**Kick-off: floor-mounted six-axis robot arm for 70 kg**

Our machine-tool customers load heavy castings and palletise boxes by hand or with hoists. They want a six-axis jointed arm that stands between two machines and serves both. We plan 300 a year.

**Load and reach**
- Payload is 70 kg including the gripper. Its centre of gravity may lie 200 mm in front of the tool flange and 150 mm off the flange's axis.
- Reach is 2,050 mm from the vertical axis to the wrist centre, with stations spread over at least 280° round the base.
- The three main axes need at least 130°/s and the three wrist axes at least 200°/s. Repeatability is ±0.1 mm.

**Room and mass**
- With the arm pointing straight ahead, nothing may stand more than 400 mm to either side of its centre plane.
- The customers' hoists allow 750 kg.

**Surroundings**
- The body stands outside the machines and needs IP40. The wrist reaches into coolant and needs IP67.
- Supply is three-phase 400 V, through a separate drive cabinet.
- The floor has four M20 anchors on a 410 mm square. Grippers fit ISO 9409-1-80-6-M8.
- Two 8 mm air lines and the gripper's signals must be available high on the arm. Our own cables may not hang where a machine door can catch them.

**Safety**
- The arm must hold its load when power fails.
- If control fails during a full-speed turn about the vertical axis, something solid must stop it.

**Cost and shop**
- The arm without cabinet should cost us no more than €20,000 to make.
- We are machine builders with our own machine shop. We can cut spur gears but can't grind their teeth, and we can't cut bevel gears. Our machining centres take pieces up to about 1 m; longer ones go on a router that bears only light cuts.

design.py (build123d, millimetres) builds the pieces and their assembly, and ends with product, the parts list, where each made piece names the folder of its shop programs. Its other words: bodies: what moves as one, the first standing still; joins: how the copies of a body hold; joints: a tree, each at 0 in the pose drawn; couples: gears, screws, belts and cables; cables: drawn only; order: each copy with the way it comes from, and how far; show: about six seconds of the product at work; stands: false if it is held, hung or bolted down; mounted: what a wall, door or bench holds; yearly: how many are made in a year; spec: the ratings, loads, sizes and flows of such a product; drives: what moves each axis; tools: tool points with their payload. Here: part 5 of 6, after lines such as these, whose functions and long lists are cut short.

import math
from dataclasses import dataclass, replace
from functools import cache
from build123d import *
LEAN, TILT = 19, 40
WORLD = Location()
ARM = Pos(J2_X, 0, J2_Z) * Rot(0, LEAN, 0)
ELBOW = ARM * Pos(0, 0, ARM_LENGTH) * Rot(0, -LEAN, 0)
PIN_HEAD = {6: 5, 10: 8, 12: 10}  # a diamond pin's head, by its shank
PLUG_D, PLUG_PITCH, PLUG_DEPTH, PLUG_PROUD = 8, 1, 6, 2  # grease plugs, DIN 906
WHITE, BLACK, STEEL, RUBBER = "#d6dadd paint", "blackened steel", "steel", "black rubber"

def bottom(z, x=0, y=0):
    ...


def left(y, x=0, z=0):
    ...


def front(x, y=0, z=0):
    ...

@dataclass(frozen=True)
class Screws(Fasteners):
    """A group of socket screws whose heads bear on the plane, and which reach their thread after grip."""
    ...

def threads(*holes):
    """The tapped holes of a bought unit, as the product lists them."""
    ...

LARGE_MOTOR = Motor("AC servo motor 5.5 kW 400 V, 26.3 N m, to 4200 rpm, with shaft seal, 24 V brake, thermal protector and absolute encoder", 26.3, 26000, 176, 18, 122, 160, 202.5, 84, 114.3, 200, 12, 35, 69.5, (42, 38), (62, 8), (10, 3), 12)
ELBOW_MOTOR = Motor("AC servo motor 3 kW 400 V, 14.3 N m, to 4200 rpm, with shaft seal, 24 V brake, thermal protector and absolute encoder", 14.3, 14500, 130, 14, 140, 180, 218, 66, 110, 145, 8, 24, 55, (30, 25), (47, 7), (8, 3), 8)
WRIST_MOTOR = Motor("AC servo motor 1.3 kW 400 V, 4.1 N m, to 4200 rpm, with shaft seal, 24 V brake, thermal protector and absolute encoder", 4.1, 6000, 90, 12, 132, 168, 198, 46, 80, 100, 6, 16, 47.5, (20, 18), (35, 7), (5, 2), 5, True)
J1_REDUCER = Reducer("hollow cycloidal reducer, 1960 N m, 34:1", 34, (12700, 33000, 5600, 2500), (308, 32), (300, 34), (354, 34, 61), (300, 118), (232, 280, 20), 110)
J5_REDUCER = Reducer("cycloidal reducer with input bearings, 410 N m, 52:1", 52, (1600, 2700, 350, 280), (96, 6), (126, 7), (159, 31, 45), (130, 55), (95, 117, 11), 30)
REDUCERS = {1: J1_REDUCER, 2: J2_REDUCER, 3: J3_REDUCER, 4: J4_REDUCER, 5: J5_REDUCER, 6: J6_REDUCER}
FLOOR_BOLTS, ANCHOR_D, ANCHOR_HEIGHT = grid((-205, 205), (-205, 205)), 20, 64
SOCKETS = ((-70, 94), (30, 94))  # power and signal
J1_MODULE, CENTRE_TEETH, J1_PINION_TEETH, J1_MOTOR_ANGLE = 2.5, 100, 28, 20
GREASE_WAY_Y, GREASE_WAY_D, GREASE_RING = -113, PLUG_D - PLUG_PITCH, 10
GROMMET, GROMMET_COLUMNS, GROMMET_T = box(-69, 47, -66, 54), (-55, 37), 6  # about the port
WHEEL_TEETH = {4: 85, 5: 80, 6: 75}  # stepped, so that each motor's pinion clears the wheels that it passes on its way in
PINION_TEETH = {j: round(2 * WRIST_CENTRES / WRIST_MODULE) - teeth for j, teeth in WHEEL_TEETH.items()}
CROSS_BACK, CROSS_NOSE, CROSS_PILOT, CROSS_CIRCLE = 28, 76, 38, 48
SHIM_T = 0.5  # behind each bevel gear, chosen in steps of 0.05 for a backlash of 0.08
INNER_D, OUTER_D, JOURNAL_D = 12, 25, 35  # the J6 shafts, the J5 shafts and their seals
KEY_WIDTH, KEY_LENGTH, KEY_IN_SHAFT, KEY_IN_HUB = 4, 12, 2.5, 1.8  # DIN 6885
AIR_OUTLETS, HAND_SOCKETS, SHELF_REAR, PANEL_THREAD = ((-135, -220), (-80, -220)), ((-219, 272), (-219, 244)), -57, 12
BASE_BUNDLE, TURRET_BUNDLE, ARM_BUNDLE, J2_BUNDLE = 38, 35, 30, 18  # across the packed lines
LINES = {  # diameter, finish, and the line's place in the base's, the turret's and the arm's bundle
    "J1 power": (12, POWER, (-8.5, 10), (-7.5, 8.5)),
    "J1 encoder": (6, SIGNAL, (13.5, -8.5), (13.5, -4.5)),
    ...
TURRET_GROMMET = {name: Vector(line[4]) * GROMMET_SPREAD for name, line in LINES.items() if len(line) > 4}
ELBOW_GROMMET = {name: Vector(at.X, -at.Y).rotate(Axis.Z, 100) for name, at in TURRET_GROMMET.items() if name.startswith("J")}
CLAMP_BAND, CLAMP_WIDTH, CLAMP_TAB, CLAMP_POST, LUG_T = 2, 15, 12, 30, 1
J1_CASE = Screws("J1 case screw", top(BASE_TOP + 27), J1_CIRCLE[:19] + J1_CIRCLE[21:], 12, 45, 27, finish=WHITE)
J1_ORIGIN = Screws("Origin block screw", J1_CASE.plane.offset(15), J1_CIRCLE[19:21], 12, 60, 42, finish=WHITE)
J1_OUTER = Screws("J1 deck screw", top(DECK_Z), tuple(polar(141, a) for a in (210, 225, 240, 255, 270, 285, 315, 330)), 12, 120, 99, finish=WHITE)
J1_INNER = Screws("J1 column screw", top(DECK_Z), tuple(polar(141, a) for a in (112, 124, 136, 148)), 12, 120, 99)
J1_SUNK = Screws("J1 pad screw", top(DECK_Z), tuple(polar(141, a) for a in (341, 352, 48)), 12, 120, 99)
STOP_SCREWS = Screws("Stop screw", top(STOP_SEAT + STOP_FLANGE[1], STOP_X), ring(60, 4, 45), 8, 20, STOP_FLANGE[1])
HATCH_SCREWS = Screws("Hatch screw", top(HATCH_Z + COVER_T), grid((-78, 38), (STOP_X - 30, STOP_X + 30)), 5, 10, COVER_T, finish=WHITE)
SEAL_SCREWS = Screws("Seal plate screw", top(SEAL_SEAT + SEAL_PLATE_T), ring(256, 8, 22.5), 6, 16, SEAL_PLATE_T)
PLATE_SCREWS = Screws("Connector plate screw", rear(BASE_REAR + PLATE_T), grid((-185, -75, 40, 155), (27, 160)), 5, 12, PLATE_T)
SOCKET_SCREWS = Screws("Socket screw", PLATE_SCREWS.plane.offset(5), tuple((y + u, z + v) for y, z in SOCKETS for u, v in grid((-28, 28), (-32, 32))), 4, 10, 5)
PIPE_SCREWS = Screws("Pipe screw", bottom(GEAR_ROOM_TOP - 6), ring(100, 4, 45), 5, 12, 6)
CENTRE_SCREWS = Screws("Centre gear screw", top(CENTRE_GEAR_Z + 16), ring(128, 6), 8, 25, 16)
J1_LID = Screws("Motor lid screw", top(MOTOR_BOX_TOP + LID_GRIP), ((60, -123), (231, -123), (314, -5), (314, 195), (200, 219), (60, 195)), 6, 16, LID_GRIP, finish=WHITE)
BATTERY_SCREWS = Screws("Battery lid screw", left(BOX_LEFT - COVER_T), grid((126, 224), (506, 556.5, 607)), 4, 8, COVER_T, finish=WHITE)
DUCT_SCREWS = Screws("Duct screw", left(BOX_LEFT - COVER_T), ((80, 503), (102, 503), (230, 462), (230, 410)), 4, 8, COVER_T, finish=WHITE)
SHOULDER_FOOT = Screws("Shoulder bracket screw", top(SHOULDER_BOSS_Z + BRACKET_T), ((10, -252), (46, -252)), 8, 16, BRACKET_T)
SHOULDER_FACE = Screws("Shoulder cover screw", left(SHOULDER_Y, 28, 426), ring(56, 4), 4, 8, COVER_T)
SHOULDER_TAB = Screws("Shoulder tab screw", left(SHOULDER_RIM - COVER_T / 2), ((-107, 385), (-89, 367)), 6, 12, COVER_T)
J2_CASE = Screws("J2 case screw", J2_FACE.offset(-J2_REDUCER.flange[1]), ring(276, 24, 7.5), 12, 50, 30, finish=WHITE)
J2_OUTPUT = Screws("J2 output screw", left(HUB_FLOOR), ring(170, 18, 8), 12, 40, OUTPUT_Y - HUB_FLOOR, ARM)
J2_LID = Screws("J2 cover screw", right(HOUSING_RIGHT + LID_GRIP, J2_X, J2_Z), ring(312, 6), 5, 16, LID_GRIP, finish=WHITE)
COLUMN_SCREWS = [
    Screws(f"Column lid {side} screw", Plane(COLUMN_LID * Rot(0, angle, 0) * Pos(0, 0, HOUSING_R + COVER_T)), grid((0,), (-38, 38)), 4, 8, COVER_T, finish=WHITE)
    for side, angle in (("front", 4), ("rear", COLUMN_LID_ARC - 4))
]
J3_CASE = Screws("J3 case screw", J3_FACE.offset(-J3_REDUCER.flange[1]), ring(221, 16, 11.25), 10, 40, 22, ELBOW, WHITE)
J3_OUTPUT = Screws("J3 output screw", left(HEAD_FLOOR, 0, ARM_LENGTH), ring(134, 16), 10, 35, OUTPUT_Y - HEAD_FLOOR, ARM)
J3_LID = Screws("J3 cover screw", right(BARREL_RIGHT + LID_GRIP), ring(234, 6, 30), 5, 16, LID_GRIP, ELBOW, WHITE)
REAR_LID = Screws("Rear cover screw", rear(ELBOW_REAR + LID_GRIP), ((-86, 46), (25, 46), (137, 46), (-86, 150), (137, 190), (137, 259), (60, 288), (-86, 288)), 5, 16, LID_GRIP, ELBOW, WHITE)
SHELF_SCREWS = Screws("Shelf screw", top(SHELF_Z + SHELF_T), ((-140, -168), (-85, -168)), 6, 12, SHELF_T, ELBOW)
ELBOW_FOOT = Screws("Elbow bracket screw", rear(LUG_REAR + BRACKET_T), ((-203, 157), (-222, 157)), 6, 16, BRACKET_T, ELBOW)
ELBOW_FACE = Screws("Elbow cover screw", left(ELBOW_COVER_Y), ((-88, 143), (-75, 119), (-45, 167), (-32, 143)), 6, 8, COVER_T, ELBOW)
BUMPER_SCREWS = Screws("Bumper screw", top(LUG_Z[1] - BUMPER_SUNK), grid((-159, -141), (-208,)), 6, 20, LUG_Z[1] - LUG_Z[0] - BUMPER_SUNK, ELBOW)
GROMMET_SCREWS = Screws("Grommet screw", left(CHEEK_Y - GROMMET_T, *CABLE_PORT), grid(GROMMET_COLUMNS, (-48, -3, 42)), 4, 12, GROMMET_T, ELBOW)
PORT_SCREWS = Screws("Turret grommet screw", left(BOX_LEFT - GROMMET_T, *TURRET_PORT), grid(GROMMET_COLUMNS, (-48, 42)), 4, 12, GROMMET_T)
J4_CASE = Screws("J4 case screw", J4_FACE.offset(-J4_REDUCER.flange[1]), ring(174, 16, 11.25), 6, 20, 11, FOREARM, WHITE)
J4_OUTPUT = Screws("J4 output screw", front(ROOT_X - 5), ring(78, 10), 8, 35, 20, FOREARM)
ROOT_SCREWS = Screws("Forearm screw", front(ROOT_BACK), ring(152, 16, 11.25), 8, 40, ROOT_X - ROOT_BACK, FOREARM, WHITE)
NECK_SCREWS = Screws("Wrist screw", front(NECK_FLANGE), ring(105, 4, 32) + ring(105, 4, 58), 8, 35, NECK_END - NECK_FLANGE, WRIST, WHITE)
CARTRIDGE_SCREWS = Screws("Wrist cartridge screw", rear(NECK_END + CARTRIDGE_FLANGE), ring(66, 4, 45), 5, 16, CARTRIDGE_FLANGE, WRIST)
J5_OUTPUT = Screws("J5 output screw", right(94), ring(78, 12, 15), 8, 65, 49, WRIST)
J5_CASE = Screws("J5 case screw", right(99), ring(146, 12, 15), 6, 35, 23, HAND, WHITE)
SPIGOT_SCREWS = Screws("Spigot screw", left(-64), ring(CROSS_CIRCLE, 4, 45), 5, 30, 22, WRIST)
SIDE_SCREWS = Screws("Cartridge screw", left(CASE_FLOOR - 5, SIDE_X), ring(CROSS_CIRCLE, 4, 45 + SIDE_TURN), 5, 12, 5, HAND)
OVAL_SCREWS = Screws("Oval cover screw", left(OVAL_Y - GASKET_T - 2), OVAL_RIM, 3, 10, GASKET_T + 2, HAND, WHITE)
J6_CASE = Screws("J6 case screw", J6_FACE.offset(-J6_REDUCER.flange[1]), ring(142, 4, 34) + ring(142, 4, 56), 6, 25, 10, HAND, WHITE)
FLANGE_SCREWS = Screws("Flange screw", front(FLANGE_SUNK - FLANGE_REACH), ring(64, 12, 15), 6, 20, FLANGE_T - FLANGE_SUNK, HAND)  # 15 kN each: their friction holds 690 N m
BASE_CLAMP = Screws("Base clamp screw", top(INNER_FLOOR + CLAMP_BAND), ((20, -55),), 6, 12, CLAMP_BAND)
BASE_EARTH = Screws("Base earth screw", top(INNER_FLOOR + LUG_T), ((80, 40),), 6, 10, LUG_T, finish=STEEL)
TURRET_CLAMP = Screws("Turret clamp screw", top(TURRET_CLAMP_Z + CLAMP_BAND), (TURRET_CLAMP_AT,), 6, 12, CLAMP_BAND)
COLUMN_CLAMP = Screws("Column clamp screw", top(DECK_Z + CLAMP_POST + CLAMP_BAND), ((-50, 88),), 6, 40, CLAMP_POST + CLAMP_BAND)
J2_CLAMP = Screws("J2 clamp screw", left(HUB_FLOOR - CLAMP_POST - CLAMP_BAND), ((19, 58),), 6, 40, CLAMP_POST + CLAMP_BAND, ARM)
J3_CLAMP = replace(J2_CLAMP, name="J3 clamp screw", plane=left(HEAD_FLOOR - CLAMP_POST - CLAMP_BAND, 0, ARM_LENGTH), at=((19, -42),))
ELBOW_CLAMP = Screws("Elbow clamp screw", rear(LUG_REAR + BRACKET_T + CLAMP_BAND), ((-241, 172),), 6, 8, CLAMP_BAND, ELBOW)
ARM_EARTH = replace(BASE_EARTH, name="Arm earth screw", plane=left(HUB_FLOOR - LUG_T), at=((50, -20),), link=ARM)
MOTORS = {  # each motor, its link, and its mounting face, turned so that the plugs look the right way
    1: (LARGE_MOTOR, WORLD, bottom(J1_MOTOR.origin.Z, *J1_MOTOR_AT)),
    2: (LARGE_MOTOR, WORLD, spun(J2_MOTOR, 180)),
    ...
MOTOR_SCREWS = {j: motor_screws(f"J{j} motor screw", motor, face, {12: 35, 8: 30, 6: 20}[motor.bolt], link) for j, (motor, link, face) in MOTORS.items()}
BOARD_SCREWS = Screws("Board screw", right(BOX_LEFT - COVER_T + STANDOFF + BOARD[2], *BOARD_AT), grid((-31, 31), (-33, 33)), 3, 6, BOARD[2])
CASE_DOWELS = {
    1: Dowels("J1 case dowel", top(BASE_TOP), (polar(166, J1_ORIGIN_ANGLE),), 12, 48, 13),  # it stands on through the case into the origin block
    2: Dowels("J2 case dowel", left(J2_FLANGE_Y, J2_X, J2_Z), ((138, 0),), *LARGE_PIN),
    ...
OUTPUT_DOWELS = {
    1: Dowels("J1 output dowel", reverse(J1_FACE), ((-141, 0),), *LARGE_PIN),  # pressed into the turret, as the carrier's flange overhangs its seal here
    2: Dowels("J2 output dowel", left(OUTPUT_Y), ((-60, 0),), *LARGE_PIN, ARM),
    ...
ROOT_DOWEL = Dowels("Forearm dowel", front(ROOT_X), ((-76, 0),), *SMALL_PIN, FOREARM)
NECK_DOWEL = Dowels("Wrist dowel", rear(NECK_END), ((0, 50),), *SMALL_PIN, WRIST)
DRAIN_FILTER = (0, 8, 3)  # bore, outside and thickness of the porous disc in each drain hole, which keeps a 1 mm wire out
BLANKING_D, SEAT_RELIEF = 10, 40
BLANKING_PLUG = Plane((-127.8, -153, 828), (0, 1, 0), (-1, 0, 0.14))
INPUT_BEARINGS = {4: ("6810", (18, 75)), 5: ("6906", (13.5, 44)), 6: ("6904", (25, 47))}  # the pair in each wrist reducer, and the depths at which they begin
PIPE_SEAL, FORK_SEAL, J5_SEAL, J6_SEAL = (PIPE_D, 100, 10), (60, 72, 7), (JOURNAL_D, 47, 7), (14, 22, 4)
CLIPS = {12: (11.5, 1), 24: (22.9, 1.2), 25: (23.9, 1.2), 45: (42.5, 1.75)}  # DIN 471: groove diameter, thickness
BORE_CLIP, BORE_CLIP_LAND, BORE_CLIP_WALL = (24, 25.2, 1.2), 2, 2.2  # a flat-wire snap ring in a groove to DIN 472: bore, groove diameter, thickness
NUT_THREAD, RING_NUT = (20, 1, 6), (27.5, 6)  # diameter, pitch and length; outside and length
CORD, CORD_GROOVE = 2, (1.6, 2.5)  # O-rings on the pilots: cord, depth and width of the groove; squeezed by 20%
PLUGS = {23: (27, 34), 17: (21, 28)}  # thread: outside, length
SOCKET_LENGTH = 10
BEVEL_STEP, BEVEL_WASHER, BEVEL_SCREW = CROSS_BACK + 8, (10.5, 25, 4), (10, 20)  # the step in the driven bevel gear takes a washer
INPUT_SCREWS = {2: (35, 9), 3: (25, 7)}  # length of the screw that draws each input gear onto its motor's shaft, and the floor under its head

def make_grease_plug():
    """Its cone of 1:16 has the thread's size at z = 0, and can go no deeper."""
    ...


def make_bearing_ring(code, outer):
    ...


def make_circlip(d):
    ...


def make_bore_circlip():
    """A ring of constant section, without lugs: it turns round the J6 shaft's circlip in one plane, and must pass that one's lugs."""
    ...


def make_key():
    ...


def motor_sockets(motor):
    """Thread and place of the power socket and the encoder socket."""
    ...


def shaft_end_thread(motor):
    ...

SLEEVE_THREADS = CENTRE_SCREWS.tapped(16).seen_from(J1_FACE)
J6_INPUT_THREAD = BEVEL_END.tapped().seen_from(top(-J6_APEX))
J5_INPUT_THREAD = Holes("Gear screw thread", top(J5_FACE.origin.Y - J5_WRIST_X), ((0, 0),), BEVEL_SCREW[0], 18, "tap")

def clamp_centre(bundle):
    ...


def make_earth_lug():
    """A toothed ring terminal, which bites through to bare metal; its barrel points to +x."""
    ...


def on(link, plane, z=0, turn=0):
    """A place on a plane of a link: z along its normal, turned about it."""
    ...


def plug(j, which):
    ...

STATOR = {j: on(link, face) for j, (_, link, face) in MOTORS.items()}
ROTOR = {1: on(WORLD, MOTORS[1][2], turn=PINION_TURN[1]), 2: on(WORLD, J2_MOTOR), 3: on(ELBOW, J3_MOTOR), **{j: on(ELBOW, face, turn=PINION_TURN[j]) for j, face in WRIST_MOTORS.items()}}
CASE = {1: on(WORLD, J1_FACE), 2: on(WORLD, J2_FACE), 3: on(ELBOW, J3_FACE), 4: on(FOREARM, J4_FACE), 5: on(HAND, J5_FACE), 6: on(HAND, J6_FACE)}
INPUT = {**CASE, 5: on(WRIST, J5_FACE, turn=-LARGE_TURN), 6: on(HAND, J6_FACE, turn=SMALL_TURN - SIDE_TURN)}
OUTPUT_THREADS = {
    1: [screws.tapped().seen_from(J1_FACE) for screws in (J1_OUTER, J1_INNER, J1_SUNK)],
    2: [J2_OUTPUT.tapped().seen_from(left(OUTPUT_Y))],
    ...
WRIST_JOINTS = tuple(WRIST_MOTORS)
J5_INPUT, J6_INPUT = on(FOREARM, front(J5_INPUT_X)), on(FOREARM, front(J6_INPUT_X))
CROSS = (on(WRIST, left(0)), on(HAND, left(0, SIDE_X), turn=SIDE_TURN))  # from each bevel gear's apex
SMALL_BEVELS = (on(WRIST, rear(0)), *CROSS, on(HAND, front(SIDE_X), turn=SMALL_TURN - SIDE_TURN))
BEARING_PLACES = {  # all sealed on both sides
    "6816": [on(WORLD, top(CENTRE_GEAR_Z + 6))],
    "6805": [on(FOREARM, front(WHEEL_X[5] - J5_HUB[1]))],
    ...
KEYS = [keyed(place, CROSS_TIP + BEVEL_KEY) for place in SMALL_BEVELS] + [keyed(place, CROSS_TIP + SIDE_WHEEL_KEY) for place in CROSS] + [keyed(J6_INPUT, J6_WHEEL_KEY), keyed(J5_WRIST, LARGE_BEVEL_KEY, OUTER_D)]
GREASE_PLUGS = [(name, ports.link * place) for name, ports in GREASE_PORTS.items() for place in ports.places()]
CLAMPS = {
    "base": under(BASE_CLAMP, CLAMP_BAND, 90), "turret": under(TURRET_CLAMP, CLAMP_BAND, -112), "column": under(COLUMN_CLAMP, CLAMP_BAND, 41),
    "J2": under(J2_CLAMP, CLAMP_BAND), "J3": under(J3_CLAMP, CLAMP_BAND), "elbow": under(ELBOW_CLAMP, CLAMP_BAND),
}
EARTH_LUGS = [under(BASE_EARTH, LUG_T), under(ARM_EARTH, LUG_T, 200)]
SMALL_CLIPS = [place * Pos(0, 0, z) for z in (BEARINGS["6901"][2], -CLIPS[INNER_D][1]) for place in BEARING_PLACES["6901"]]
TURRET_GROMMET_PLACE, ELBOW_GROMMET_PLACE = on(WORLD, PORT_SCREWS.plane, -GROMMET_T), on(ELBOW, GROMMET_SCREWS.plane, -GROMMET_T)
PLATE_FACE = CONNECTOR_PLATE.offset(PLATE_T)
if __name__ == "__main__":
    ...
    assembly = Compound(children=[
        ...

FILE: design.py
        *TURRET_CLAMP.copies(),  # Turret clamp screw
        *COLUMN_CLAMP.copies(),  # Column clamp screw
        *ELBOW_CLAMP.copies(),  # Elbow clamp screw
        *J2_CLAMP.copies(),  # J2 clamp screw
        *J3_CLAMP.copies(),  # J3 clamp screw
        *[place * make_earth_lug() for place in EARTH_LUGS],  # Earth lug
        *BASE_EARTH.copies(),  # Base earth screw
        *ARM_EARTH.copies(),  # Arm earth screw
        *[place * make_grease_plug() for _, place in GREASE_PLUGS],  # Grease plug

        *[place * make_key() for place in KEYS],  # Long key
        *[place * make_circlip(INNER_D) for place in SMALL_CLIPS],  # Small circlip
        *[place * make_bore_circlip() for place in SMALL_CLIPS[:2]],  # Bore circlip
        *[place * make_bearing_ring("6816", False) for place in BEARING_PLACES["6816"]],  # 6816 inner ring
        *[place * make_bearing_ring("6816", True) for place in BEARING_PLACES["6816"]],  # 6816 outer ring
        *[place * make_bearing_ring("6812", False) for place in BEARING_PLACES["6812"]],  # 6812 inner ring
        *[place * make_bearing_ring("6812", True) for place in BEARING_PLACES["6812"]],  # 6812 outer ring
        *[place * make_bearing_ring("6805", False) for place in BEARING_PLACES["6805"]],  # 6805 inner ring
        *[place * make_bearing_ring("6805", True) for place in BEARING_PLACES["6805"]],  # 6805 outer ring
        *[place * make_bearing_ring("6005", False) for place in BEARING_PLACES["6005"]],  # 6005 inner ring
        *[place * make_bearing_ring("6005", True) for place in BEARING_PLACES["6005"]],  # 6005 outer ring
        *[place * make_bearing_ring("6901", False) for place in BEARING_PLACES["6901"]],  # 6901 inner ring
        *[place * make_bearing_ring("6901", True) for place in BEARING_PLACES["6901"]],  # 6901 outer ring
        *[place * make_bearing_ring("6001", False) for place in BEARING_PLACES["6001"]],  # 6001 inner ring
        *[place * make_bearing_ring("6001", True) for place in BEARING_PLACES["6001"]],  # 6001 outer ring
    ])

# ================================================================ Parts list
IRON, ALUMINIUM, SHEET, ALLOY_STEEL, PLAIN_STEEL = "ductile iron", "aluminium A356", "steel DC01", "alloy steel 42CrMo4", "steel C45"
MADE = {  # the foundry delivers A356 in temper T6; 42CrMo4 is bought hardened and tempered
    (IRON, WHITE): ["Base", "Turret", "Lower arm"],
    (ALUMINIUM, WHITE): ["Elbow housing", "Forearm", "Wrist body", "Tilting housing", "Wrist cap", "Motor lid", "J2 cover", "J3 cover", "Rear cover"],
    (SHEET, WHITE): ["Shoulder cover", "Elbow cover", "Duct", "Battery lid", "Column lid", "Hatch lid"],
    (SHEET, "black paint"): ["Fitting shelf"],
    ("mild steel S235", WHITE): ["Connector plate", "Shoulder bracket", "Elbow bracket"],
    ("mild steel S235", STEEL): ["Bumper plate"],
    ("aluminium 6061-T6", WHITE): ["Oval cover"],
    ("aluminium 6061-T6", "aluminium"): ["Seal plate"],
    (ALLOY_STEEL, STEEL): [
        "Centre gear", "J1 pinion", "Long pinion", "Short pinion", "J6 pinion", "J4 wheel", "J5 wheel", "J6 wheel", "Side wheel",
        "J5 input shaft", "J6 input shaft", "J5 wrist shaft", "J6 wrist shaft", "Cross shaft", "J5 tube", "J6 tube", "Ring nut",
    ],
    (PLAIN_STEEL, STEEL): ["Cable pipe", "Wrist cartridge", "Fork spigot", "Side cartridge", "Bearing spacer"],
    (PLAIN_STEEL, WHITE): ["Root ring", "Origin block"],
    (PLAIN_STEEL, BLACK): ["Tool flange"],
    (ALLOY_STEEL, BLACK): ["Stop pin"],
    ("rubber NBR", "#c9a23a rubber"): ["Bumper"],
    ("rubber NBR", RUBBER): ["Grommet", "Turret grommet", "Cover gasket"],
    ("FR4", "green plastic"): ["Battery board"],
}
SCREW_GROUPS = [group for group in list(globals().values()) if isinstance(group, Screws)] + [*COLUMN_SCREWS, *MOTOR_SCREWS.values()]
DOWEL_GROUPS = [*CASE_DOWELS.values(), *OUTPUT_DOWELS.values(), ROOT_DOWEL, NECK_DOWEL]
MOTOR_KINDS = {"Large": LARGE_MOTOR, "Elbow": ELBOW_MOTOR, "Wrist": WRIST_MOTOR}
MOTOR_COPY = {1: ("Large", 1), 2: ("Large", 2), 3: ("Elbow", 1), 4: ("Wrist", 1), 5: ("Wrist", 2), 6: ("Wrist", 3)}


def bought(name, finish, material, grams=0, tapped=()):
    return {"bought": name, "finish": finish, "material": material, **({"grams": round(grams, 1)} if grams else {}), **({"threads": list(tapped)} if tapped else {})}


def male(d, plane, length):
    return {"male": True, "d": d, "pitch": 1, "from": list(plane.origin), "to": list(plane.offset(length).origin)}


def motor_pieces(kind, motor):
    power, signal = (male(d, plane, SOCKET_LENGTH) for d, plane in motor_sockets(motor))
    return {
        f"{kind} stator": bought(motor.name, "black paint", "steel", 0.58 * motor.grams, [power] * (not motor.rear_plugs)),
        f"{kind} rotor": bought(motor.name, STEEL, "steel", 0.22 * motor.grams, threads(shaft_end_thread(motor))),
        f"{kind} brake": bought(motor.name, "black paint", "steel", 0.15 * motor.grams, [power] * motor.rear_plugs),
        f"{kind} encoder": bought(motor.name, "black plastic", "aluminium", 0.02 * motor.grams, [signal]),
        f"{kind} motor bearing": bought(motor.name, STEEL, "steel", 0.009 * motor.grams),
        f"{kind} motor O-ring": bought(motor.name, RUBBER, "rubber NBR"),
        f"{kind} motor seal": bought(motor.name, RUBBER, "rubber FKM"),
    }


def reducer_pieces(j, reducer):
    case, carrier, driver, main_bearing = reducer.grams
    return {
        f"J{j} case": bought(reducer.name, WHITE, "steel", case),
        f"J{j} carrier": bought(reducer.name, BLACK if j == 6 else WHITE, "steel", carrier, threads(*OUTPUT_THREADS.get(j, ()))),
        f"J{j} input": bought(reducer.name, STEEL, "steel", driver, {1: threads(SLEEVE_THREADS), 5: threads(J5_INPUT_THREAD), 6: threads(J6_INPUT_THREAD)}.get(j, ())),
        **{f"J{j} input {side} ring": bought(reducer.name, STEEL, "steel") for side in ("inner", "outer") if j in INPUT_BEARINGS},
        f"J{j} main bearing": bought(reducer.name, STEEL, "steel", main_bearing),
        f"J{j} lip seal": bought(reducer.name, RUBBER, "rubber FKM"),
        f"J{j} O-ring": bought(reducer.name, RUBBER, "rubber NBR"),
    }


def plug_piece(name, d, grams):
    return bought(name, "nickel", "zinc", grams, [{**male(d, Plane.XY, SOCKET_LENGTH), "male": False}])


PIECES = {
    **{name: {"folder": name.lower().replace(" ", "_"), "material": material, "finish": finish} for (material, finish), names in MADE.items() for name in names},
    **{group.name: {"bought": f"ISO4762 M{group.d}x{group.length}", "finish": group.finish} for group in SCREW_GROUPS},
    **{group.name: bought(f"hardened diamond locating pin {group.d}x{group.length}, shank m6, head {PIN_HEAD[group.d]}", STEEL, "steel") for group in DOWEL_GROUPS},
    **{name: piece for kind, motor in MOTOR_KINDS.items() for name, piece in motor_pieces(kind, motor).items()},
    **{name: piece for j, reducer in REDUCERS.items() for name, piece in reducer_pieces(j, reducer).items()},
    **{f"{code} {side} ring": {"bought": f"BEARING {code}"} for code in ("6001", "6005", "6805", "6901") for side in ("inner", "outer")},
    **{f"{code} {side} ring": bought(f"deep groove ball bearing {code}", STEEL, "steel", grams / 2) for code, grams in (("6812", 110), ("6816", 150)) for side in ("inner", "outer")},
    "J1 pinion screw": {"bought": "ISO4762 M12x30"},
    **{f"J{j} input screw": {"bought": f"ISO4762 M{MOTORS[j][0].end_screw}x{length}"} for j, (length, _) in INPUT_SCREWS.items()},
    "Pinion screw": {"bought": "ISO4762 M5x12"},
    "Anchor stud": {"bought": f"ROD M{ANCHOR_D}x{ANCHOR_HEIGHT}", "finish": "chrome"},
    "Anchor nut": {"bought": f"ISO4032 M{ANCHOR_D}", "finish": "chrome"},
    "Floor washer": {"bought": f"ISO7089 M{ANCHOR_D}", "finish": "chrome"},
    "Drain filter": bought(f"sintered stainless steel filter disc {DRAIN_FILTER[1]}x{DRAIN_FILTER[2]}, pores 0.2 mm", STEEL, "steel", 0.7),
    "Panel nut": {"bought": "ISO4035 M12x1"},
    "Standoff": {"bought": "STANDOFF M3x10"},
    "Bevel gear screw": {"bought": "ISO4762 M{}x{}".format(*BEVEL_SCREW)},
    "Bevel gear washer": bought("washer DIN 7349 10.5", STEEL, "steel", 12.7),
    "Small bevel washer": bought("washer DIN 7349 5.3", STEEL, "steel", 2.4),
    "Large shim": bought(f"shim ring DIN 988 25x35x{SHIM_T}", STEEL, "steel", 1.8),
    "Small shim": bought(f"shim ring DIN 988 12x18x{SHIM_T}", STEEL, "steel", 0.6),
    "J1 pinion washer": bought("washer DIN 440 R 13.5", STEEL, "steel", 43),
    "Pinion washer": bought("washer DIN 440 R 5.5", STEEL, "steel", 4),
    "Long key": bought(f"parallel key DIN 6885 A 4x4x{KEY_LENGTH}", STEEL, "steel", 1.4),
    "Blanking plug": {"bought": f"ISO4026 M{BLANKING_D}x{BLANKING_D}", "finish": WHITE},
    "Grease plug": bought(f"taper plug DIN 906 M{PLUG_D}x{PLUG_PITCH}", WHITE, "steel", 2.5, [male(PLUG_D, bottom(0), PLUG_DEPTH)]),
    "Grease way O-ring": {"bought": f"ORING {GREASE_RING}x{CORD}"},
    **{f"{where} clamp": bought(f"rubber-lined loop clamp {bundle}x{CLAMP_WIDTH}", BLACK, "steel", grams) for where, bundle, grams in (
        ("Base", BASE_BUNDLE, 22), ("Turret", TURRET_BUNDLE, 21), ("Column", J2_BUNDLE, 14), ("Arm", ARM_BUNDLE, 19))},
    "Clamp post": bought(f"spacer sleeve 6.4x14x{CLAMP_POST}", STEEL, "steel", 29),
    "Earth lug": bought("toothed ring terminal M6, 4 mm2", "nickel", "copper", 2),
    "J1 output O-ring": bought(J1_REDUCER.name, RUBBER, "rubber NBR"),
    "Pipe O-ring": bought("O-ring 76x2", RUBBER, "rubber NBR", 1),
    "Seal plate O-ring": bought("O-ring 230x2", RUBBER, "rubber NBR", 2.8),
    "Cartridge O-ring": bought("O-ring 50x2", RUBBER, "rubber NBR", 0.6),
    **{name: {**bought(f"circlip DIN 471 {d}x{CLIPS[d][1]}", BLACK, "spring steel"), "flexible": True} for name, d in (
        ("Small circlip", INNER_D), ("J5 wheel circlip", 24), ("Root shaft circlip", OUTER_D), ("J4 wheel circlip", 45))},
    "Bore circlip": {**bought(f"lugless constant-section snap ring {BORE_CLIP[0]}x{BORE_CLIP[2]}, wall {BORE_CLIP_WALL}, for a DIN 472 circlip groove", BLACK, "spring steel"), "flexible": True},
    **{name: bought("rotary shaft seal {}x{}x{}".format(*size), RUBBER, "rubber FKM", grams) for name, size, grams in (
        ("Pipe seal", PIPE_SEAL, 42), ("Fork seal", FORK_SEAL, 14), ("J5 shaft seal", J5_SEAL, 9), ("J6 shaft seal", J6_SEAL, 1.8))},
    "Large bevel gear": bought("case-hardened ground miter gear, module 2, 24 teeth, keyed bore 25 H5", STEEL, "steel", 180),
    "Driven bevel gear": bought("case-hardened ground miter gear, module 2, 24 teeth, splined bore", STEEL, "steel", 210),
    "Small bevel gear": bought("case-hardened ground miter gear, module 2, 17 teeth, keyed bore 12 H6", STEEL, "steel", 45),
    "Large power plug": plug_piece("M23 power plug, keyed, 4 + 2 poles, 630 V 30 A", 23, 120),
    "Wrist power plug": plug_piece("M17 power plug, keyed, 4 + 2 poles, 630 V 14 A", 17, 60),
    "Encoder plug": plug_piece("M17 signal plug, keyed, 9 poles", 17, 50),
    "Base socket": bought("modular bulkhead socket, keyed, 690 V 40 A", "grey paint", "aluminium", 380),
    "Air fitting": bought("push-in bulkhead elbow for 8 mm hose, 10 bar", "black plastic", "brass", 45, [male(PANEL_THREAD, bottom(0), 16)]),
    "Hand socket": bought("M12 panel socket, 12 poles, 24 V", "black plastic", "brass", 25, [male(PANEL_THREAD, bottom(0), 12)]),
}
PIECES["J5 wrist shaft"]["threads"] = [male(NUT_THREAD[0], Plane.XY, NUT_THREAD[2])]
PIECES["Ring nut"]["threads"] = [{**male(NUT_THREAD[0], Plane.XY, RING_NUT[1]), "male": False}]


def each(name, *numbers):
    return [f"{name}-{k}" for k in numbers]


def one(*names):
    return [f"{name}-1" for name in names]


def names(*groups):
    return [name for group in groups for name in group.names]


def bearing(code, k):
    return [f"{code} inner ring-{k}", f"{code} outer ring-{k}"]


def rotor(j):
    return "{} rotor-{}".format(*MOTOR_COPY[j])


def motor_case(j):
    kind, k = MOTOR_COPY[j]
    return [f"{kind} {part}-{k}" for part in ("stator", "brake", "encoder", "motor O-ring", "motor seal")] + each(f"{kind} motor bearing", 2 * k - 1, 2 * k)


def motor_plugs(j):
    return [f"Large power plug-{j}" if j <= 3 else f"Wrist power plug-{j - 3}", f"Encoder plug-{j}"]


def fitted_motor(j):
    return motor_case(j) + motor_plugs(j) + MOTOR_SCREWS[j].names


def reducer_case(j):
    return one(f"J{j} case", f"J{j} lip seal", f"J{j} O-ring") + each(f"J{j} main bearing", 1, 2)


def input_ring_pair(j, side):
    return each(f"J{j} input {side} ring", 1, 2) if j in INPUT_BEARINGS else []


def input_gear(j):
    return one(f"J{j} input", f"J{j} input screw")


def whole_reducer(j):
    """As it is delivered; an input gear that goes on a motor's shaft comes loose beside it."""
    return reducer_case(j) + one(f"J{j} carrier") + one(f"J{j} input") * (j not in INPUT_SCREWS) + input_ring_pair(j, "inner") + input_ring_pair(j, "outer")


def plugs_of(*ports):
    return [f"Grease plug-{k}" for k, (name, _) in enumerate(GREASE_PLUGS, 1) if name in ports]


def small_bevel(k):
    return [f"{name}-{k}" for name in ("Small shim", "Long key", "Small bevel gear", "Small bevel washer", "Small bevel screw")]


def pinion_end(j):
    return [f"Pinion washer-{j - 3}", f"Pinion screw-{j - 3}"]


def cross_train(k):
    return [f"Cross shaft-{k}", f"Side wheel-{k}", f"Long key-{k + 4}", *small_bevel(k + 1), *each("6001 inner ring", 2 * k + 1, 2 * k + 2)]


# ================================================================ What moves as one, and on what
BODIES = {
    "base": ["Base-1"],
    "turret": [
        *one("Turret", "J1 carrier", "J1 output O-ring", "Cable pipe", "Pipe O-ring", "6816 inner ring", "Motor lid", "J2 cover", "Column lid", "Hatch lid", "Battery lid", "Battery board"),
        *one("Turret grommet", "Turret clamp", "Column clamp", "Duct", "Shoulder bracket", "Shoulder cover"), "Clamp post-3",
        *each("Standoff", 1, 2, 3, 4), *plugs_of("J1 in", "J2 out"), *fitted_motor(1), *fitted_motor(2), *reducer_case(2),
        *names(J1_OUTER, J1_INNER, J1_SUNK, PIPE_SCREWS, J1_LID, J2_LID, J2_CASE, BATTERY_SCREWS, BOARD_SCREWS, PORT_SCREWS, DUCT_SCREWS, SHOULDER_FOOT, SHOULDER_FACE, SHOULDER_TAB),
        *names(*COLUMN_SCREWS, HATCH_SCREWS, TURRET_CLAMP, COLUMN_CLAMP, OUTPUT_DOWELS[1], CASE_DOWELS[2]),
    ],
    "lower arm": [
        *one("Lower arm", "J2 carrier", "J3 carrier", "Blanking plug"), *each("Arm clamp", 1, 2), *each("Clamp post", 1, 2), "Earth lug-2", *each("Grease way O-ring", 1, 2), *plugs_of("J2 in", "J3 in"),
        *names(J2_OUTPUT, J3_OUTPUT, J2_CLAMP, J3_CLAMP, ARM_EARTH, OUTPUT_DOWELS[2], OUTPUT_DOWELS[3]),
    ],
    "elbow": [
        *one("Elbow housing", "J3 cover", "Rear cover", "Bumper", "Bumper plate", "Fitting shelf", "Elbow bracket", "Elbow cover", "Grommet", "6001 outer ring"), "Arm clamp-3", *plugs_of("J3 out", "J4 in", "J4 out"),
        *each("Air fitting", 3, 4), *each("Hand socket", 1, 2), *each("Panel nut", 3, 4, 5, 6), *reducer_case(3), *reducer_case(4), *(name for j in (3, 4, 5, 6) for name in fitted_motor(j)),
        *names(J3_CASE, J4_CASE, J3_LID, REAR_LID, GROMMET_SCREWS, BUMPER_SCREWS, SHELF_SCREWS, ELBOW_FOOT, ELBOW_FACE, ELBOW_CLAMP, CASE_DOWELS[3], CASE_DOWELS[4]),
    ],
    "forearm": [
        *one("Forearm", "J4 carrier", "Root ring", "Wrist body", "Wrist cartridge", "Cartridge O-ring", "Fork spigot", "6812 inner ring", "J5 carrier"),
        *each("6005 outer ring", 1, 2, 3), *each("6001 outer ring", 3, 4), *each("J5 shaft seal", 1, 2), *input_ring_pair(4, "outer"), *input_ring_pair(5, "outer"), *plugs_of("bevels in", "bevels out"),
        *names(J4_OUTPUT, ROOT_SCREWS, NECK_SCREWS, CARTRIDGE_SCREWS, SPIGOT_SCREWS, J5_OUTPUT, OUTPUT_DOWELS[4], OUTPUT_DOWELS[5], ROOT_DOWEL, NECK_DOWEL),
    ],
    "hand": [
        *one("Tilting housing", "Wrist cap", "Side cartridge", "Cover gasket", "Oval cover", "Fork seal", "6812 outer ring"), *each("6001 outer ring", 5, 6),
        *plugs_of("J5", "oval in", "oval out", "J6 in", "J6 out"), *reducer_case(5), *reducer_case(6), *names(J5_CASE, J6_CASE, SIDE_SCREWS, OVAL_SCREWS, CASE_DOWELS[5], CASE_DOWELS[6]),
    ],
    "flange": [*one("Tool flange", "J6 carrier"), *input_ring_pair(6, "outer"), *names(FLANGE_SCREWS, OUTPUT_DOWELS[6])],
    "J1 input": [*one("J1 input", "Centre gear", "6816 outer ring"), *CENTRE_SCREWS.names],
    "J4 input": [*one("J4 input", "J4 wheel", "J4 wheel circlip", "6805 outer ring"), *input_ring_pair(4, "inner")],
    "J5 input": [*one("J5 input", "Driven bevel gear", "Bevel gear washer", "Bevel gear screw"), "Large shim-2", *input_ring_pair(5, "inner")],
    "J6 input": ["J6 input-1", *small_bevel(4), *input_ring_pair(6, "inner")],
    "J5 shaft": [
        *one("J5 input shaft", "J5 tube", "J5 wrist shaft", "J5 wheel", "J5 wheel circlip", "Root shaft circlip", "Large bevel gear", "Large shim", "Ring nut", "Bearing spacer", "6805 inner ring"),
        *each("6005 inner ring", 1, 2, 3), *each("6901 outer ring", 1, 2), *each("Bore circlip", 1, 2), *each("J6 shaft seal", 1, 2), "6001 outer ring-2", "Long key-8",
    ],
    "J6 shaft": [
        *one("J6 input shaft", "J6 tube", "J6 wrist shaft", "J6 wheel"), *small_bevel(1), "Long key-7",
        *each("Small circlip", 1, 2, 3, 4), *each("6001 inner ring", 1, 2), *each("6901 inner ring", 1, 2),
    ],
    "cross shaft": cross_train(1),
    "side shaft": cross_train(2),
    "J1 rotor": [rotor(1), *one("J1 pinion", "J1 pinion washer", "J1 pinion screw")],
    "J2 rotor": [rotor(2), *input_gear(2)],
    "J3 rotor": [rotor(3), *input_gear(3)],
    "J4 rotor": [rotor(4), "Long pinion-1", *pinion_end(4)],
    "J5 rotor": [rotor(5), "Short pinion-1", *pinion_end(5)],
    "J6 rotor": [rotor(6), "J6 pinion-1", *pinion_end(6)],
}


def xyz(vector):
    return [round(v, 6) for v in vector]


def hinge(name, parent, child, place, *limits):
    return {"name": name, "type": "hinge", "on": parent, "moves": child, "at": xyz(place.position), "axis": xyz(place.z_axis.direction), **({"range": list(limits)} if limits else {})}


def shaft(name, parent, place):
    return hinge(name, parent, name, place)


JOINTS = [
    hinge("J1", "base", "turret", CASE[1], -165, 165),
    hinge("J2", "turret", "lower arm", CASE[2], -80 + LEAN, 135 + LEAN),
    hinge("J3", "lower arm", "elbow", CASE[3], -180 - LEAN, 81 - LEAN),
    hinge("J4", "elbow", "forearm", CASE[4], -360, 360),
    hinge("J5", "forearm", "hand", CASE[5], -125 - TILT, 125 - TILT),
    hinge("J6", "hand", "flange", CASE[6], -450, 450),
    shaft("J1 input", "turret", INPUT[1]),
    shaft("J4 input", "elbow", INPUT[4]),
    shaft("J5 input", "hand", INPUT[5]),
    shaft("J6 input", "hand", INPUT[6]),
    shaft("J5 shaft", "forearm", J5_INPUT),
    shaft("J6 shaft", "forearm", J6_INPUT),
    shaft("cross shaft", "forearm", CROSS[0] * Pos(0, 0, CROSS_BACK)),
    shaft("side shaft", "hand", CROSS[1] * Pos(0, 0, CROSS_BACK)),
    *(shaft(f"J{j} rotor", "turret" if j <= 2 else "elbow", ROTOR[j]) for j in MOTORS),
]


def reduction(follows, j, sense):
    return {"follows": follows, "drive": f"J{j}", "ratio": sense * REDUCERS[j].ratio, "between": one(f"J{j} input", f"J{j} carrier"), "unit": True}


def mesh(follows, drive, ratio, *between):
    return {"follows": follows, "drive": drive, "ratio": ratio, "between": list(between)}


J1_STAGE, WRIST_STAGE = CENTRE_TEETH / J1_PINION_TEETH, {j: WHEEL_TEETH[j] / PINION_TEETH[j] for j in WRIST_JOINTS}
# The wrist is a differential: the J5 motor also turns by -2 x J4, and the J6 motor by -5/3 x (J4 and J5), which the controller adds.
COUPLES = [
    reduction("J1 input", 1, 1),
    mesh("J1 rotor", "J1 input", J1_STAGE, "J1 pinion-1", "Centre gear-1"),
    reduction("J2 rotor", 2, 1),
    reduction("J3 rotor", 3, -1),
    reduction("J4 input", 4, 1),
    mesh("J4 rotor", "J4 input", -WRIST_STAGE[4], "Long pinion-1", "J4 wheel-1"),
    reduction("J5 input", 5, -1),
    mesh("J5 shaft", "J5 input", 1 / J5_REDUCER.ratio - 1, "Large bevel gear-1", "Driven bevel gear-1"),  # the gears are 1:1, but the input is counted from the case, which tilts
    mesh("J5 rotor", "J5 shaft", -WRIST_STAGE[5], "Short pinion-1", "J5 wheel-1"),
    reduction("J6 input", 6, 1),
    mesh("side shaft", "J6 input", -1, "Small bevel gear-3", "Small bevel gear-4"),
    mesh("cross shaft", "side shaft", -1, "Side wheel-1", "Side wheel-2"),
    mesh("J6 shaft", "cross shaft", 1, "Small bevel gear-1", "Small bevel gear-2"),
    mesh("J6 rotor", "J6 shaft", -WRIST_STAGE[6], "J6 pinion-1", "J6 wheel-1"),
]


def drive(j, rated, peak, speed, coupled=None):
    return {"joint": f"J{j}", "by": [motor_case(j)[0], rotor(j)], "rated": rated, "peak": peak, "speed": speed, "brake": True, **({"with": coupled} if coupled else {})}


# Rated: motor torque x ratio x efficiency, or the reducer's rating where that is less. Peak: the reducer's limit for starting and stopping.
DRIVES = [drive(1, 1960, 4900, 175), drive(2, 3620, 7800, 145), drive(3, 1520, 3900, 165), drive(4, 335, 840, 235), drive(5, 335, 840, 235, "J4"), drive(6, 210, 480, 350, "J5")]

DOWEL_SEATS = one(  # in the order of the groups
    "Base", "Turret", "Elbow housing", "Elbow housing", "Tilting housing", "Tilting housing",
    "Turret", "J2 carrier", "J3 carrier", "J4 carrier", "Wrist body", "J6 carrier", "Root ring", "Wrist body",
)
JOINS = [
    *([f"Standoff-{k}", "Battery lid-1", "press"] for k in (1, 2, 3, 4)),
    *([f"Drain filter-{k}", "Base-1", "press"] for k in (1, 2, 3, 4, 5, 6)),
    *([seal, seat, "press"] for seal, seat in (
        ("Pipe seal-1", "Seal plate-1"), ("Fork seal-1", "Tilting housing-1"), ("J5 shaft seal-1", "Root ring-1"), ("J5 shaft seal-2", "Wrist cartridge-1"),
        ("J6 shaft seal-1", "J5 input shaft-1"), ("J6 shaft seal-2", "J5 wrist shaft-1"))),
    *([hub, seat, "press"] for hub, seat in (("J6 wheel-1", "J6 input shaft-1"), ("Side wheel-1", "Cross shaft-1"), ("Side wheel-2", "Cross shaft-2"))),
    ["Bumper-1", "Bumper plate-1", "overmould"],
    *([name, seat, "press"] for group, seat in zip(DOWEL_GROUPS, DOWEL_SEATS) for name in group.names),
    *([f"{code} inner ring-{k}", seat, "press"] for code, k, seat in (
        ("6816", 1, "Cable pipe-1"), ("6812", 1, "Fork spigot-1"), ("6805", 1, "J5 input shaft-1"), ("6005", 1, "J5 input shaft-1"), ("6005", 2, "J5 wrist shaft-1"), ("6005", 3, "J5 wrist shaft-1"),
        ("6901", 1, "J6 input shaft-1"), ("6901", 2, "J6 wrist shaft-1"), ("6001", 1, "J6 input shaft-1"), ("6001", 2, "J6 wrist shaft-1"),
        ("6001", 3, "Cross shaft-1"), ("6001", 4, "Cross shaft-1"), ("6001", 5, "Cross shaft-2"), ("6001", 6, "Cross shaft-2"))),
]


# ================================================================ Order of assembly
# The flat joints and open threads of the root ring and the wrist body, which have no room for an O-ring, are set in flange sealant.
# The harness is laid in its clamps before they are screwed down, and each gear room is greased before its cover goes on; the steps leave both out
def put(copies, place=None, travel=0):
    """A step: the copies come along the z axis of the place, from its far side if the travel is negative."""
    step = {"put": [copies] if isinstance(copies, str) else list(copies)}
    return {**step, "from": xyz(place.z_axis.direction * math.copysign(1, travel)), "travel": abs(travel)} if place else step


def screw_in(*groups, extra=15):
    return [put(group.names, on(group.link, group.plane), group.length + extra) for group in groups]


def press_in(*dowels):
    return screw_in(*dowels, extra=0)


def built(name, steps, place, travel):
    """A group that is built on the bench and then fitted."""
    return [{"group": name, "steps": steps}, put(f"@{name}", place, travel)]


def put_round(copies, *moves):
    """A step for copies that come in by several straight moves, given from their place outward."""
    return {"put": copies, "path": [xyz(move) for move in moves]}


def put_key(k):
    return put(f"Long key-{k}", KEYS[k - 1] * Rot(0, 90, 0), 10)


def put_small_bevel(k):
    shim, _, *rest = small_bevel(k)
    return [put(shim, SMALL_BEVELS[k - 1], -20), put_key(k), *(put(name, SMALL_BEVELS[k - 1], -25) for name in rest)]


def locate_j6_shaft(k):
    """The seal, and the bearing between its circlips, go over a J6 shaft into the end of its J5 shaft."""
    copies = f"J6 shaft seal-{k}", f"Small circlip-{k + 2}", bearing("6901", k), f"Small circlip-{k}", f"Bore circlip-{k}"
    return [put(copy, BEARING_PLACES["6901"][k - 1], 55) for copy in copies]


def grease_plugs(*ports):
    return [put(f"Grease plug-{k}", place, 10) for k, (name, place) in enumerate(GREASE_PLUGS, 1) if name in ports]


def put_motor(j, pinion=()):
    steps = [put([*motor_case(j), rotor(j)]), *(put(name, ROTOR[j], 60) for name in pinion)]
    plugs = [put(name, plug(j, which), 12) for which, name in enumerate(motor_plugs(j))]
    return [*built(f"J{j} motor", steps + plugs, STATOR[j], -350), *screw_in(MOTOR_SCREWS[j])]


def cross_steps(k):
    """A cross shaft with its bearings and gears. The wheel is pressed on while the shaft's other end is bare and stands on the anvil."""
    place, (shaft_name, wheel, *_) = CROSS[k - 1], cross_train(k)
    return [
        put(bearing("6001", 2 * k + 1), place, -20), put(shaft_name, place, 90), put(bearing("6001", 2 * k + 2), place, 30),
        put_key(k + 4), put(wheel, place, 25), *put_small_bevel(k + 1),
    ]


UP, LEFT, AHEAD, TILTED = WORLD, on(WORLD, left(0)), on(WORLD, front(0)), CASE[6]

J4_STEPS = [
    put(whole_reducer(4)), *press_in(OUTPUT_DOWELS[4]), put("J4 wheel-1", AHEAD, -30), put("J4 wheel circlip-1", AHEAD, -10),
    *built("J5 input shaft", [put("J5 input shaft-1"), put(bearing("6005", 1), AHEAD, -130), put("Root shaft circlip-1", AHEAD, -120)], AHEAD, 200),
    put(bearing("6805", 1), AHEAD, -40), put("J5 wheel-1", AHEAD, -35), put("J5 wheel circlip-1", AHEAD, -10),
    *built("J6 input shaft", [put("J6 input shaft-1"), put_key(7), put("J6 wheel-1", AHEAD, -30), put(bearing("6001", 1), AHEAD, -15)], AHEAD, -260), *locate_j6_shaft(1),
]
ELBOW_STEPS = [
    put("Elbow housing-1"), *grease_plugs("J3 out", "J4 in", "J4 out"), *press_in(CASE_DOWELS[3], CASE_DOWELS[4]),
    put(whole_reducer(3), LEFT, 120), *screw_in(J3_CASE), *press_in(OUTPUT_DOWELS[3]), put("Grease way O-ring-2", LEFT, 10), *put_motor(3, input_gear(3)),
    *built("J4 drive", J4_STEPS, AHEAD, 120), *screw_in(J4_CASE),
    *built("root ring", [put("Root ring-1"), put("J5 shaft seal-1", AHEAD, 15), *press_in(ROOT_DOWEL)], AHEAD, 130), *screw_in(J4_OUTPUT),
    *put_motor(4, ["Long pinion-1", *pinion_end(4)]), *put_motor(5, ["Short pinion-1", *pinion_end(5)]), *put_motor(6, ["J6 pinion-1", *pinion_end(6)]),
    *built("bumper", [put("Bumper plate-1"), put("Bumper-1", UP, -10)], UP, -30), *screw_in(BUMPER_SCREWS),
    put("Grommet-1", LEFT, 80), *screw_in(GROMMET_SCREWS), put("Elbow bracket-1", AHEAD, -30), *screw_in(ELBOW_FOOT),
]
WRIST_SHAFT_STEPS = [
    put("Wrist cartridge-1"), put("Cartridge O-ring-1", AHEAD, 90),
    *built("J5 wrist shaft", [put("J5 wrist shaft-1"), put(bearing("6005", 3), AHEAD, 135), put("Bearing spacer-1", AHEAD, 120)], AHEAD, -150),
    put("J5 shaft seal-2", AHEAD, -55), put(bearing("6005", 2), AHEAD, 40), put("Large shim-1", AHEAD, 30), put_key(8), put("Large bevel gear-1", AHEAD, 30), put("Ring nut-1", AHEAD, 30),
    *built("J6 wrist shaft", [put("J6 wrist shaft-1"), put(bearing("6001", 2), AHEAD, 35), *put_small_bevel(1)], AHEAD, 250), *locate_j6_shaft(2),
]
J5_STEPS = [put(whole_reducer(5)), *(put(name, LEFT, 40) for name in ("Large shim-2", "Driven bevel gear-1", "Bevel gear washer-1", "Bevel gear screw-1"))]
WRIST_STEPS = [
    put("Wrist body-1"), *grease_plugs("bevels in", "bevels out"), *press_in(NECK_DOWEL),
    *built("fork", [put("Tilting housing-1"), put("Fork seal-1", LEFT, 70), *press_in(CASE_DOWELS[5], CASE_DOWELS[6])], TILTED, 200),
    *built("spigot", [put("Fork spigot-1"), put(bearing("6812", 1), LEFT, -40), *cross_steps(1)], LEFT, 100), *screw_in(SPIGOT_SCREWS, extra=30),
    *built("wrist shafts", WRIST_SHAFT_STEPS, AHEAD, -200), *screw_in(CARTRIDGE_SCREWS), *press_in(OUTPUT_DOWELS[5]),
    *built("J5 drive", J5_STEPS, LEFT, -100), *screw_in(J5_OUTPUT), put("Wrist cap-1", LEFT, -50), *screw_in(J5_CASE),
    *built("side cartridge", [put("Side cartridge-1"), *cross_steps(2)], LEFT, 100), *screw_in(SIDE_SCREWS, extra=30),
    *built("J6 drive", [put(whole_reducer(6)), *put_small_bevel(4), *press_in(OUTPUT_DOWELS[6])], TILTED, 80), *screw_in(J6_CASE),
    put("Tool flange-1", TILTED, 20), *screw_in(FLANGE_SCREWS), put("Cover gasket-1", LEFT, 20), put("Oval cover-1", LEFT, 20), *screw_in(OVAL_SCREWS),
    *grease_plugs("J5", "oval in", "oval out", "J6 in", "J6 out"),
]
TURRET_STEPS = [
    put("Turret-1"), *grease_plugs("J1 in", "J2 out"), *press_in(OUTPUT_DOWELS[1], CASE_DOWELS[2]), put("Hatch lid-1", UP, 20), *screw_in(HATCH_SCREWS),
    *built("pipe", [put("Cable pipe-1"), put("Pipe O-ring-1", UP, 12)], UP, -120), *screw_in(PIPE_SCREWS), put(bearing("6816", 1), UP, -220),
]
ORDER = [
    put("Base-1"), put(each("Drain filter", 1, 2, 3, 4, 5, 6), UP, 190),
    *(put(each(name, 1, 2, 3, 4), UP, 70) for name in ("Anchor stud", "Floor washer", "Anchor nut")), put("Stop pin-1", UP, 90), *screw_in(STOP_SCREWS),
    *grease_plugs("J1 out"), put("Base clamp-1", UP, 190), put("Earth lug-1", UP, 190), *screw_in(BASE_CLAMP, BASE_EARTH),
    *built("seal plate", [put("Seal plate-1"), put("Seal plate O-ring-1", UP, -12), put("Pipe seal-1", UP, 20)], UP, 110), *screw_in(SEAL_SCREWS), *press_in(CASE_DOWELS[1]),
    *built("J1 drive", [put([*whole_reducer(1), "J1 output O-ring-1"]), put("Centre gear-1", UP, 20), *screw_in(CENTRE_SCREWS)], UP, 200),
    *screw_in(J1_CASE), put("Origin block-1", UP, 60), *screw_in(J1_ORIGIN),
    *built("turret", TURRET_STEPS, UP, 250), *screw_in(J1_OUTER, J1_SUNK), *screw_in(J1_INNER, extra=320),
    put("Clamp post-3", UP, 420), put("Column clamp-1", UP, 400), put("Turret clamp-1", UP, 240), *screw_in(COLUMN_CLAMP, TURRET_CLAMP), put("Column lid-1", UP, 20), *screw_in(*COLUMN_SCREWS),
    *put_motor(1, one("J1 pinion", "J1 pinion washer", "J1 pinion screw")), put("Motor lid-1", UP, 40), *screw_in(J1_LID),
    put(whole_reducer(2), LEFT, 120), *screw_in(J2_CASE), *press_in(OUTPUT_DOWELS[2]), put("Grease way O-ring-1", LEFT, 10), *put_motor(2, input_gear(2)),
    *built("lower arm", [put("Lower arm-1"), put("Blanking plug-1", on(ARM, BLANKING_PLUG), 15), *grease_plugs("J2 in", "J3 in")], LEFT, 60), *screw_in(J2_OUTPUT),
    *built("elbow", ELBOW_STEPS, LEFT, -300), *screw_in(J3_OUTPUT),
    put("Earth lug-2", LEFT, 120), put(each("Clamp post", 1, 2), LEFT, 120), put(each("Arm clamp", 1, 2), LEFT, 90), put("Arm clamp-3", AHEAD, -60), *screw_in(ARM_EARTH, J2_CLAMP, J3_CLAMP, ELBOW_CLAMP),
    # The tubes go on in the open. The wrist's splines then find their countersunk mouths one after the other, while J5 and the flange are rocked by hand.
    put("J6 tube-1", AHEAD, 40), put("J5 tube-1", AHEAD, 540), put("Forearm-1", AHEAD, 600), *screw_in(ROOT_SCREWS),
    *built("wrist", WRIST_STEPS, AHEAD, 110),
    *(put_round([name], (-NECK_SCREWS.length - 1, 0, 0), (0, 2 * u, -2 * v)) for name, (u, v) in zip(NECK_SCREWS.names, NECK_SCREWS.at)),
    *built("connector plate", [put("Connector plate-1"), put(each("Base socket", 1, 2), AHEAD, -40), *screw_in(SOCKET_SCREWS), put(each("Air fitting", 1, 2), AHEAD, -30), put(each("Panel nut", 1, 2), AHEAD, 20)], AHEAD, -50),
    *screw_in(PLATE_SCREWS),
    *built("fitting shelf", [put("Fitting shelf-1"), put(each("Air fitting", 3, 4), UP, 30), put(each("Panel nut", 3, 4), UP, -20), put(each("Hand socket", 1, 2), AHEAD, -20), put(each("Panel nut", 5, 6), AHEAD, 12)], UP, 100),
    *screw_in(SHELF_SCREWS),
    *built("battery", [put("Battery lid-1"), put(each("Standoff", 1, 2, 3, 4), LEFT, 15), put("Battery board-1", LEFT, -15), *screw_in(BOARD_SCREWS)], LEFT, 40), *screw_in(BATTERY_SCREWS),
    put("J2 cover-1", LEFT, -90), *screw_in(J2_LID), put("J3 cover-1", LEFT, -140), *screw_in(J3_LID), put("Rear cover-1", AHEAD, -60), *screw_in(REAR_LID),
    put("Turret grommet-1", LEFT, 40), *screw_in(PORT_SCREWS), put("Duct-1", LEFT, 40), *screw_in(DUCT_SCREWS), put("Shoulder bracket-1", UP, 20), *screw_in(SHOULDER_FOOT),
    put("Shoulder cover-1", LEFT, 130), *screw_in(SHOULDER_FACE, SHOULDER_TAB), put("Elbow cover-1", LEFT, 100), *screw_in(ELBOW_FACE),
]


# ================================================================ Harness
def course(body, link, *points):
    return [(body, (link * Pos(point)).position, None) for point in points]


def clamped(body, place, bundle, way=1):
    """The point at which the harness runs straight through a clamp."""
    return body, (place * Pos(clamp_centre(bundle))).position, place.y_axis.direction * way


def bundled(run, place, across):
    """The way of the line that has this place in the bundle's section; across is that section's x axis at the start of the run."""
    points, (u, v), across, way = [p for _, p, _ in run], place, Vector(across), []
    tangents = [held or heading(points, k) for k, (_, _, held) in enumerate(run)]
    for (body, point, held), before, along in zip(run, tangents[:1] + tangents, tangents):
        across = (across - (before + along) * (across.dot(along) / (1 + before.dot(along)))).normalized()
        way.append((body, point + across * u + along.cross(across) * v, held))
    return way


def through(body, grommet_place, hole, way):
    """The point at which a line runs straight through its hole in a grommet."""
    return body, (grommet_place * Pos(hole.X, hole.Y, GROMMET_T / 2)).position, grommet_place.z_axis.direction * way


def heading(points, k):
    legs = [(b - a).normalized() for a, b in zip(points[max(k - 1, 0) : k + 1], points[max(k - 1, 0) + 1 : k + 2])]
    return sum(legs, Vector()).normalized()


def cable(d, finish, start, way, end):
    """A cable between two places, each a body and a location whose z axis points along the cable, away from its end."""
    way = [(start[0], start[1].position, start[1].z_axis.direction), *way, (end[0], end[1].position, -end[1].z_axis.direction)]
    points = [p for _, p, _ in way]
    return {"d": d, "finish": finish, "through": [[body, xyz(point), xyz(held or heading(points, k))] for k, (body, point, held) in enumerate(way)]}


# Each joint twists a free loop between two clamps, laid with the joint at mid-range: J1 +-165 degrees on 0.7 m, J2 +-108 on 0.6 m, J3 +-131 on 0.5 m. The lines bear +-360 degrees a metre.
BASE_RUN = [
    *course("base", WORLD, (190, -50, 58)), clamped("base", CLAMPS["base"], BASE_BUNDLE),
    *course("base", WORLD, (-72, -92, 42), (-122, -50, 43), (-78, -2, 44), (-22, 0, 58), (0, 0, 112)), *course("turret", WORLD, (0, 0, 170), (0, 0, 300), (0, 0, 345)),
]
TURRET_RUN = [*course("turret", WORLD, (20, -30, 400)), clamped("turret", CLAMPS["turret"], TURRET_BUNDLE)]
COLUMN_RUN = [clamped("turret", CLAMPS["column"], J2_BUNDLE)]
SHOULDER_RUN = [*course("turret", WORLD, (130, -218, 423), (88, -280, 428), (30, -300, 455), (-45, -305, 525), (-115, -294, 582)), *course("lower arm", ARM, (0, -236, 0))]
ARM_RUN = [
    clamped("lower arm", CLAMPS["J2"], ARM_BUNDLE), *course("lower arm", ARM, (-14, -172, 130), (-48, -205, 290), (-65, -180, 480), (-65, -160, 680), (-34, -166, 780)),
    clamped("lower arm", CLAMPS["J3"], ARM_BUNDLE), *course("lower arm", ARM, (-6, -196, 906)),
    *course("elbow", ELBOW, (10, -250, -10), (52, -274, -18), (76, -280, 18), (44, -280, 60), (-14, -278, 86), (-72, -268, 118)), clamped("elbow", CLAMPS["elbow"], ARM_BUNDLE),
]
CHEEK_RUN = course("elbow", ELBOW, (-94, -240, 226))
ELBOW_RUN = course("elbow", ELBOW, (-97, -146, 248), (-92, -112, 282), (-72, -76, 304), (-30, -20, 306), (20, 40, 296))
BRANCHES = {  # the last of each motor cable's way
    "J1 power": course("turret", WORLD, (140, -94, 398), (190, -100, 386), (216, -102, 397), (227, -104, 423), (216, -106, 449), (190, -106, 460), (162, -94, 460)),
    "J1 encoder": course("turret", WORLD, (118, -100, 450), (140, -80, 520)),
    "J2 power": course("turret", WORLD, (-124, 112, 400)),
    "J2 encoder": course("turret", WORLD, (-108, 100, 440), (-124, 156, 488), (-144, 200, 498)),
    "J3 power": course("elbow", ELBOW, (100, 24, 272), (150, 26, 220), (150, 44, 130), (126, 70, 78)),
    "J3 encoder": course("elbow", ELBOW, (100, 34, 270), (146, 36, 200), (140, 50, 110), (116, 116, 62), (80, 150, 46), (76, 196, 44)),
    "J4 power": course("elbow", ELBOW, (100, 44, 274), (170, 26, 254), (176, -20, 214)),
    "J4 encoder": course("elbow", ELBOW, (100, 54, 280), (168, 34, 256), (184, -6, 240)),
    "J5 power": course("elbow", ELBOW, (100, 76, 274), (170, 96, 232), (186, 70, 150)),
    "J5 encoder": course("elbow", ELBOW, (100, 86, 280), (180, 104, 240), (196, 92, 150)),
    "J6 power": course("elbow", ELBOW, (100, 64, 274), (160, 64, 264), (180, 62, 218)),
    "J6 encoder": course("elbow", ELBOW, (100, 70, 278), (164, 84, 266), (182, 74, 238)),
}
J2_PAIR = {"J2 power": (3, 0), "J2 encoder": (-6, 0)}
ACROSS = {"base": (0, -1, -1), "turret": (0, 1, 0), "column": (0, 1, 0), "shoulder": (1, 0, 0), "elbow": (-0.2, 0, 1)}


def trunk(name):
    """A line's way from the base for as far as it lies in the bundles."""
    in_base, *onward = LINES[name][2:]
    way = bundled(BASE_RUN, in_base, ACROSS["base"])
    if name in J2_PAIR:
        return way + bundled(COLUMN_RUN, J2_PAIR[name], ACROSS["column"])
    way += bundled(TURRET_RUN, onward[0], ACROSS["turret"])
    if name in TURRET_GROMMET:
        run = SHOULDER_RUN + ARM_RUN * (name != "arm earth") + CHEEK_RUN * (name in ELBOW_GROMMET)
        way += [through("turret", TURRET_GROMMET_PLACE, TURRET_GROMMET[name], 1), *bundled(run, onward[1], ACROSS["shoulder"])]
    if name in ELBOW_GROMMET:
        way += [through("elbow", ELBOW_GROMMET_PLACE, ELBOW_GROMMET[name], -1), *bundled(ELBOW_RUN, onward[1], ACROSS["elbow"])]
    return way


def base_socket(which, u, v):
    y, z = SOCKETS[which]
    return "base", front(PLATE_FACE.origin.X - 22, y + u, z + v).location


def line(name, start, branch, end):
    return cable(*LINES[name][:2], start, trunk(name) + branch, end)


def from_socket(which, name):
    return base_socket(which, *LINES[name][2])


def motor_cable(j, which):
    name = f"J{j} {('power', 'encoder')[which]}"
    end = "turret" if j <= 2 else "elbow", plug(j, which) * Pos(0, 0, PLUGS[motor_sockets(MOTORS[j][0])[which][0]][1])
    return line(name, from_socket(which, name), BRANCHES[name], end)


def rear_end(body, place, depth):
    return body, place * Pos(0, 0, -depth) * Rot(180, 0, 0)
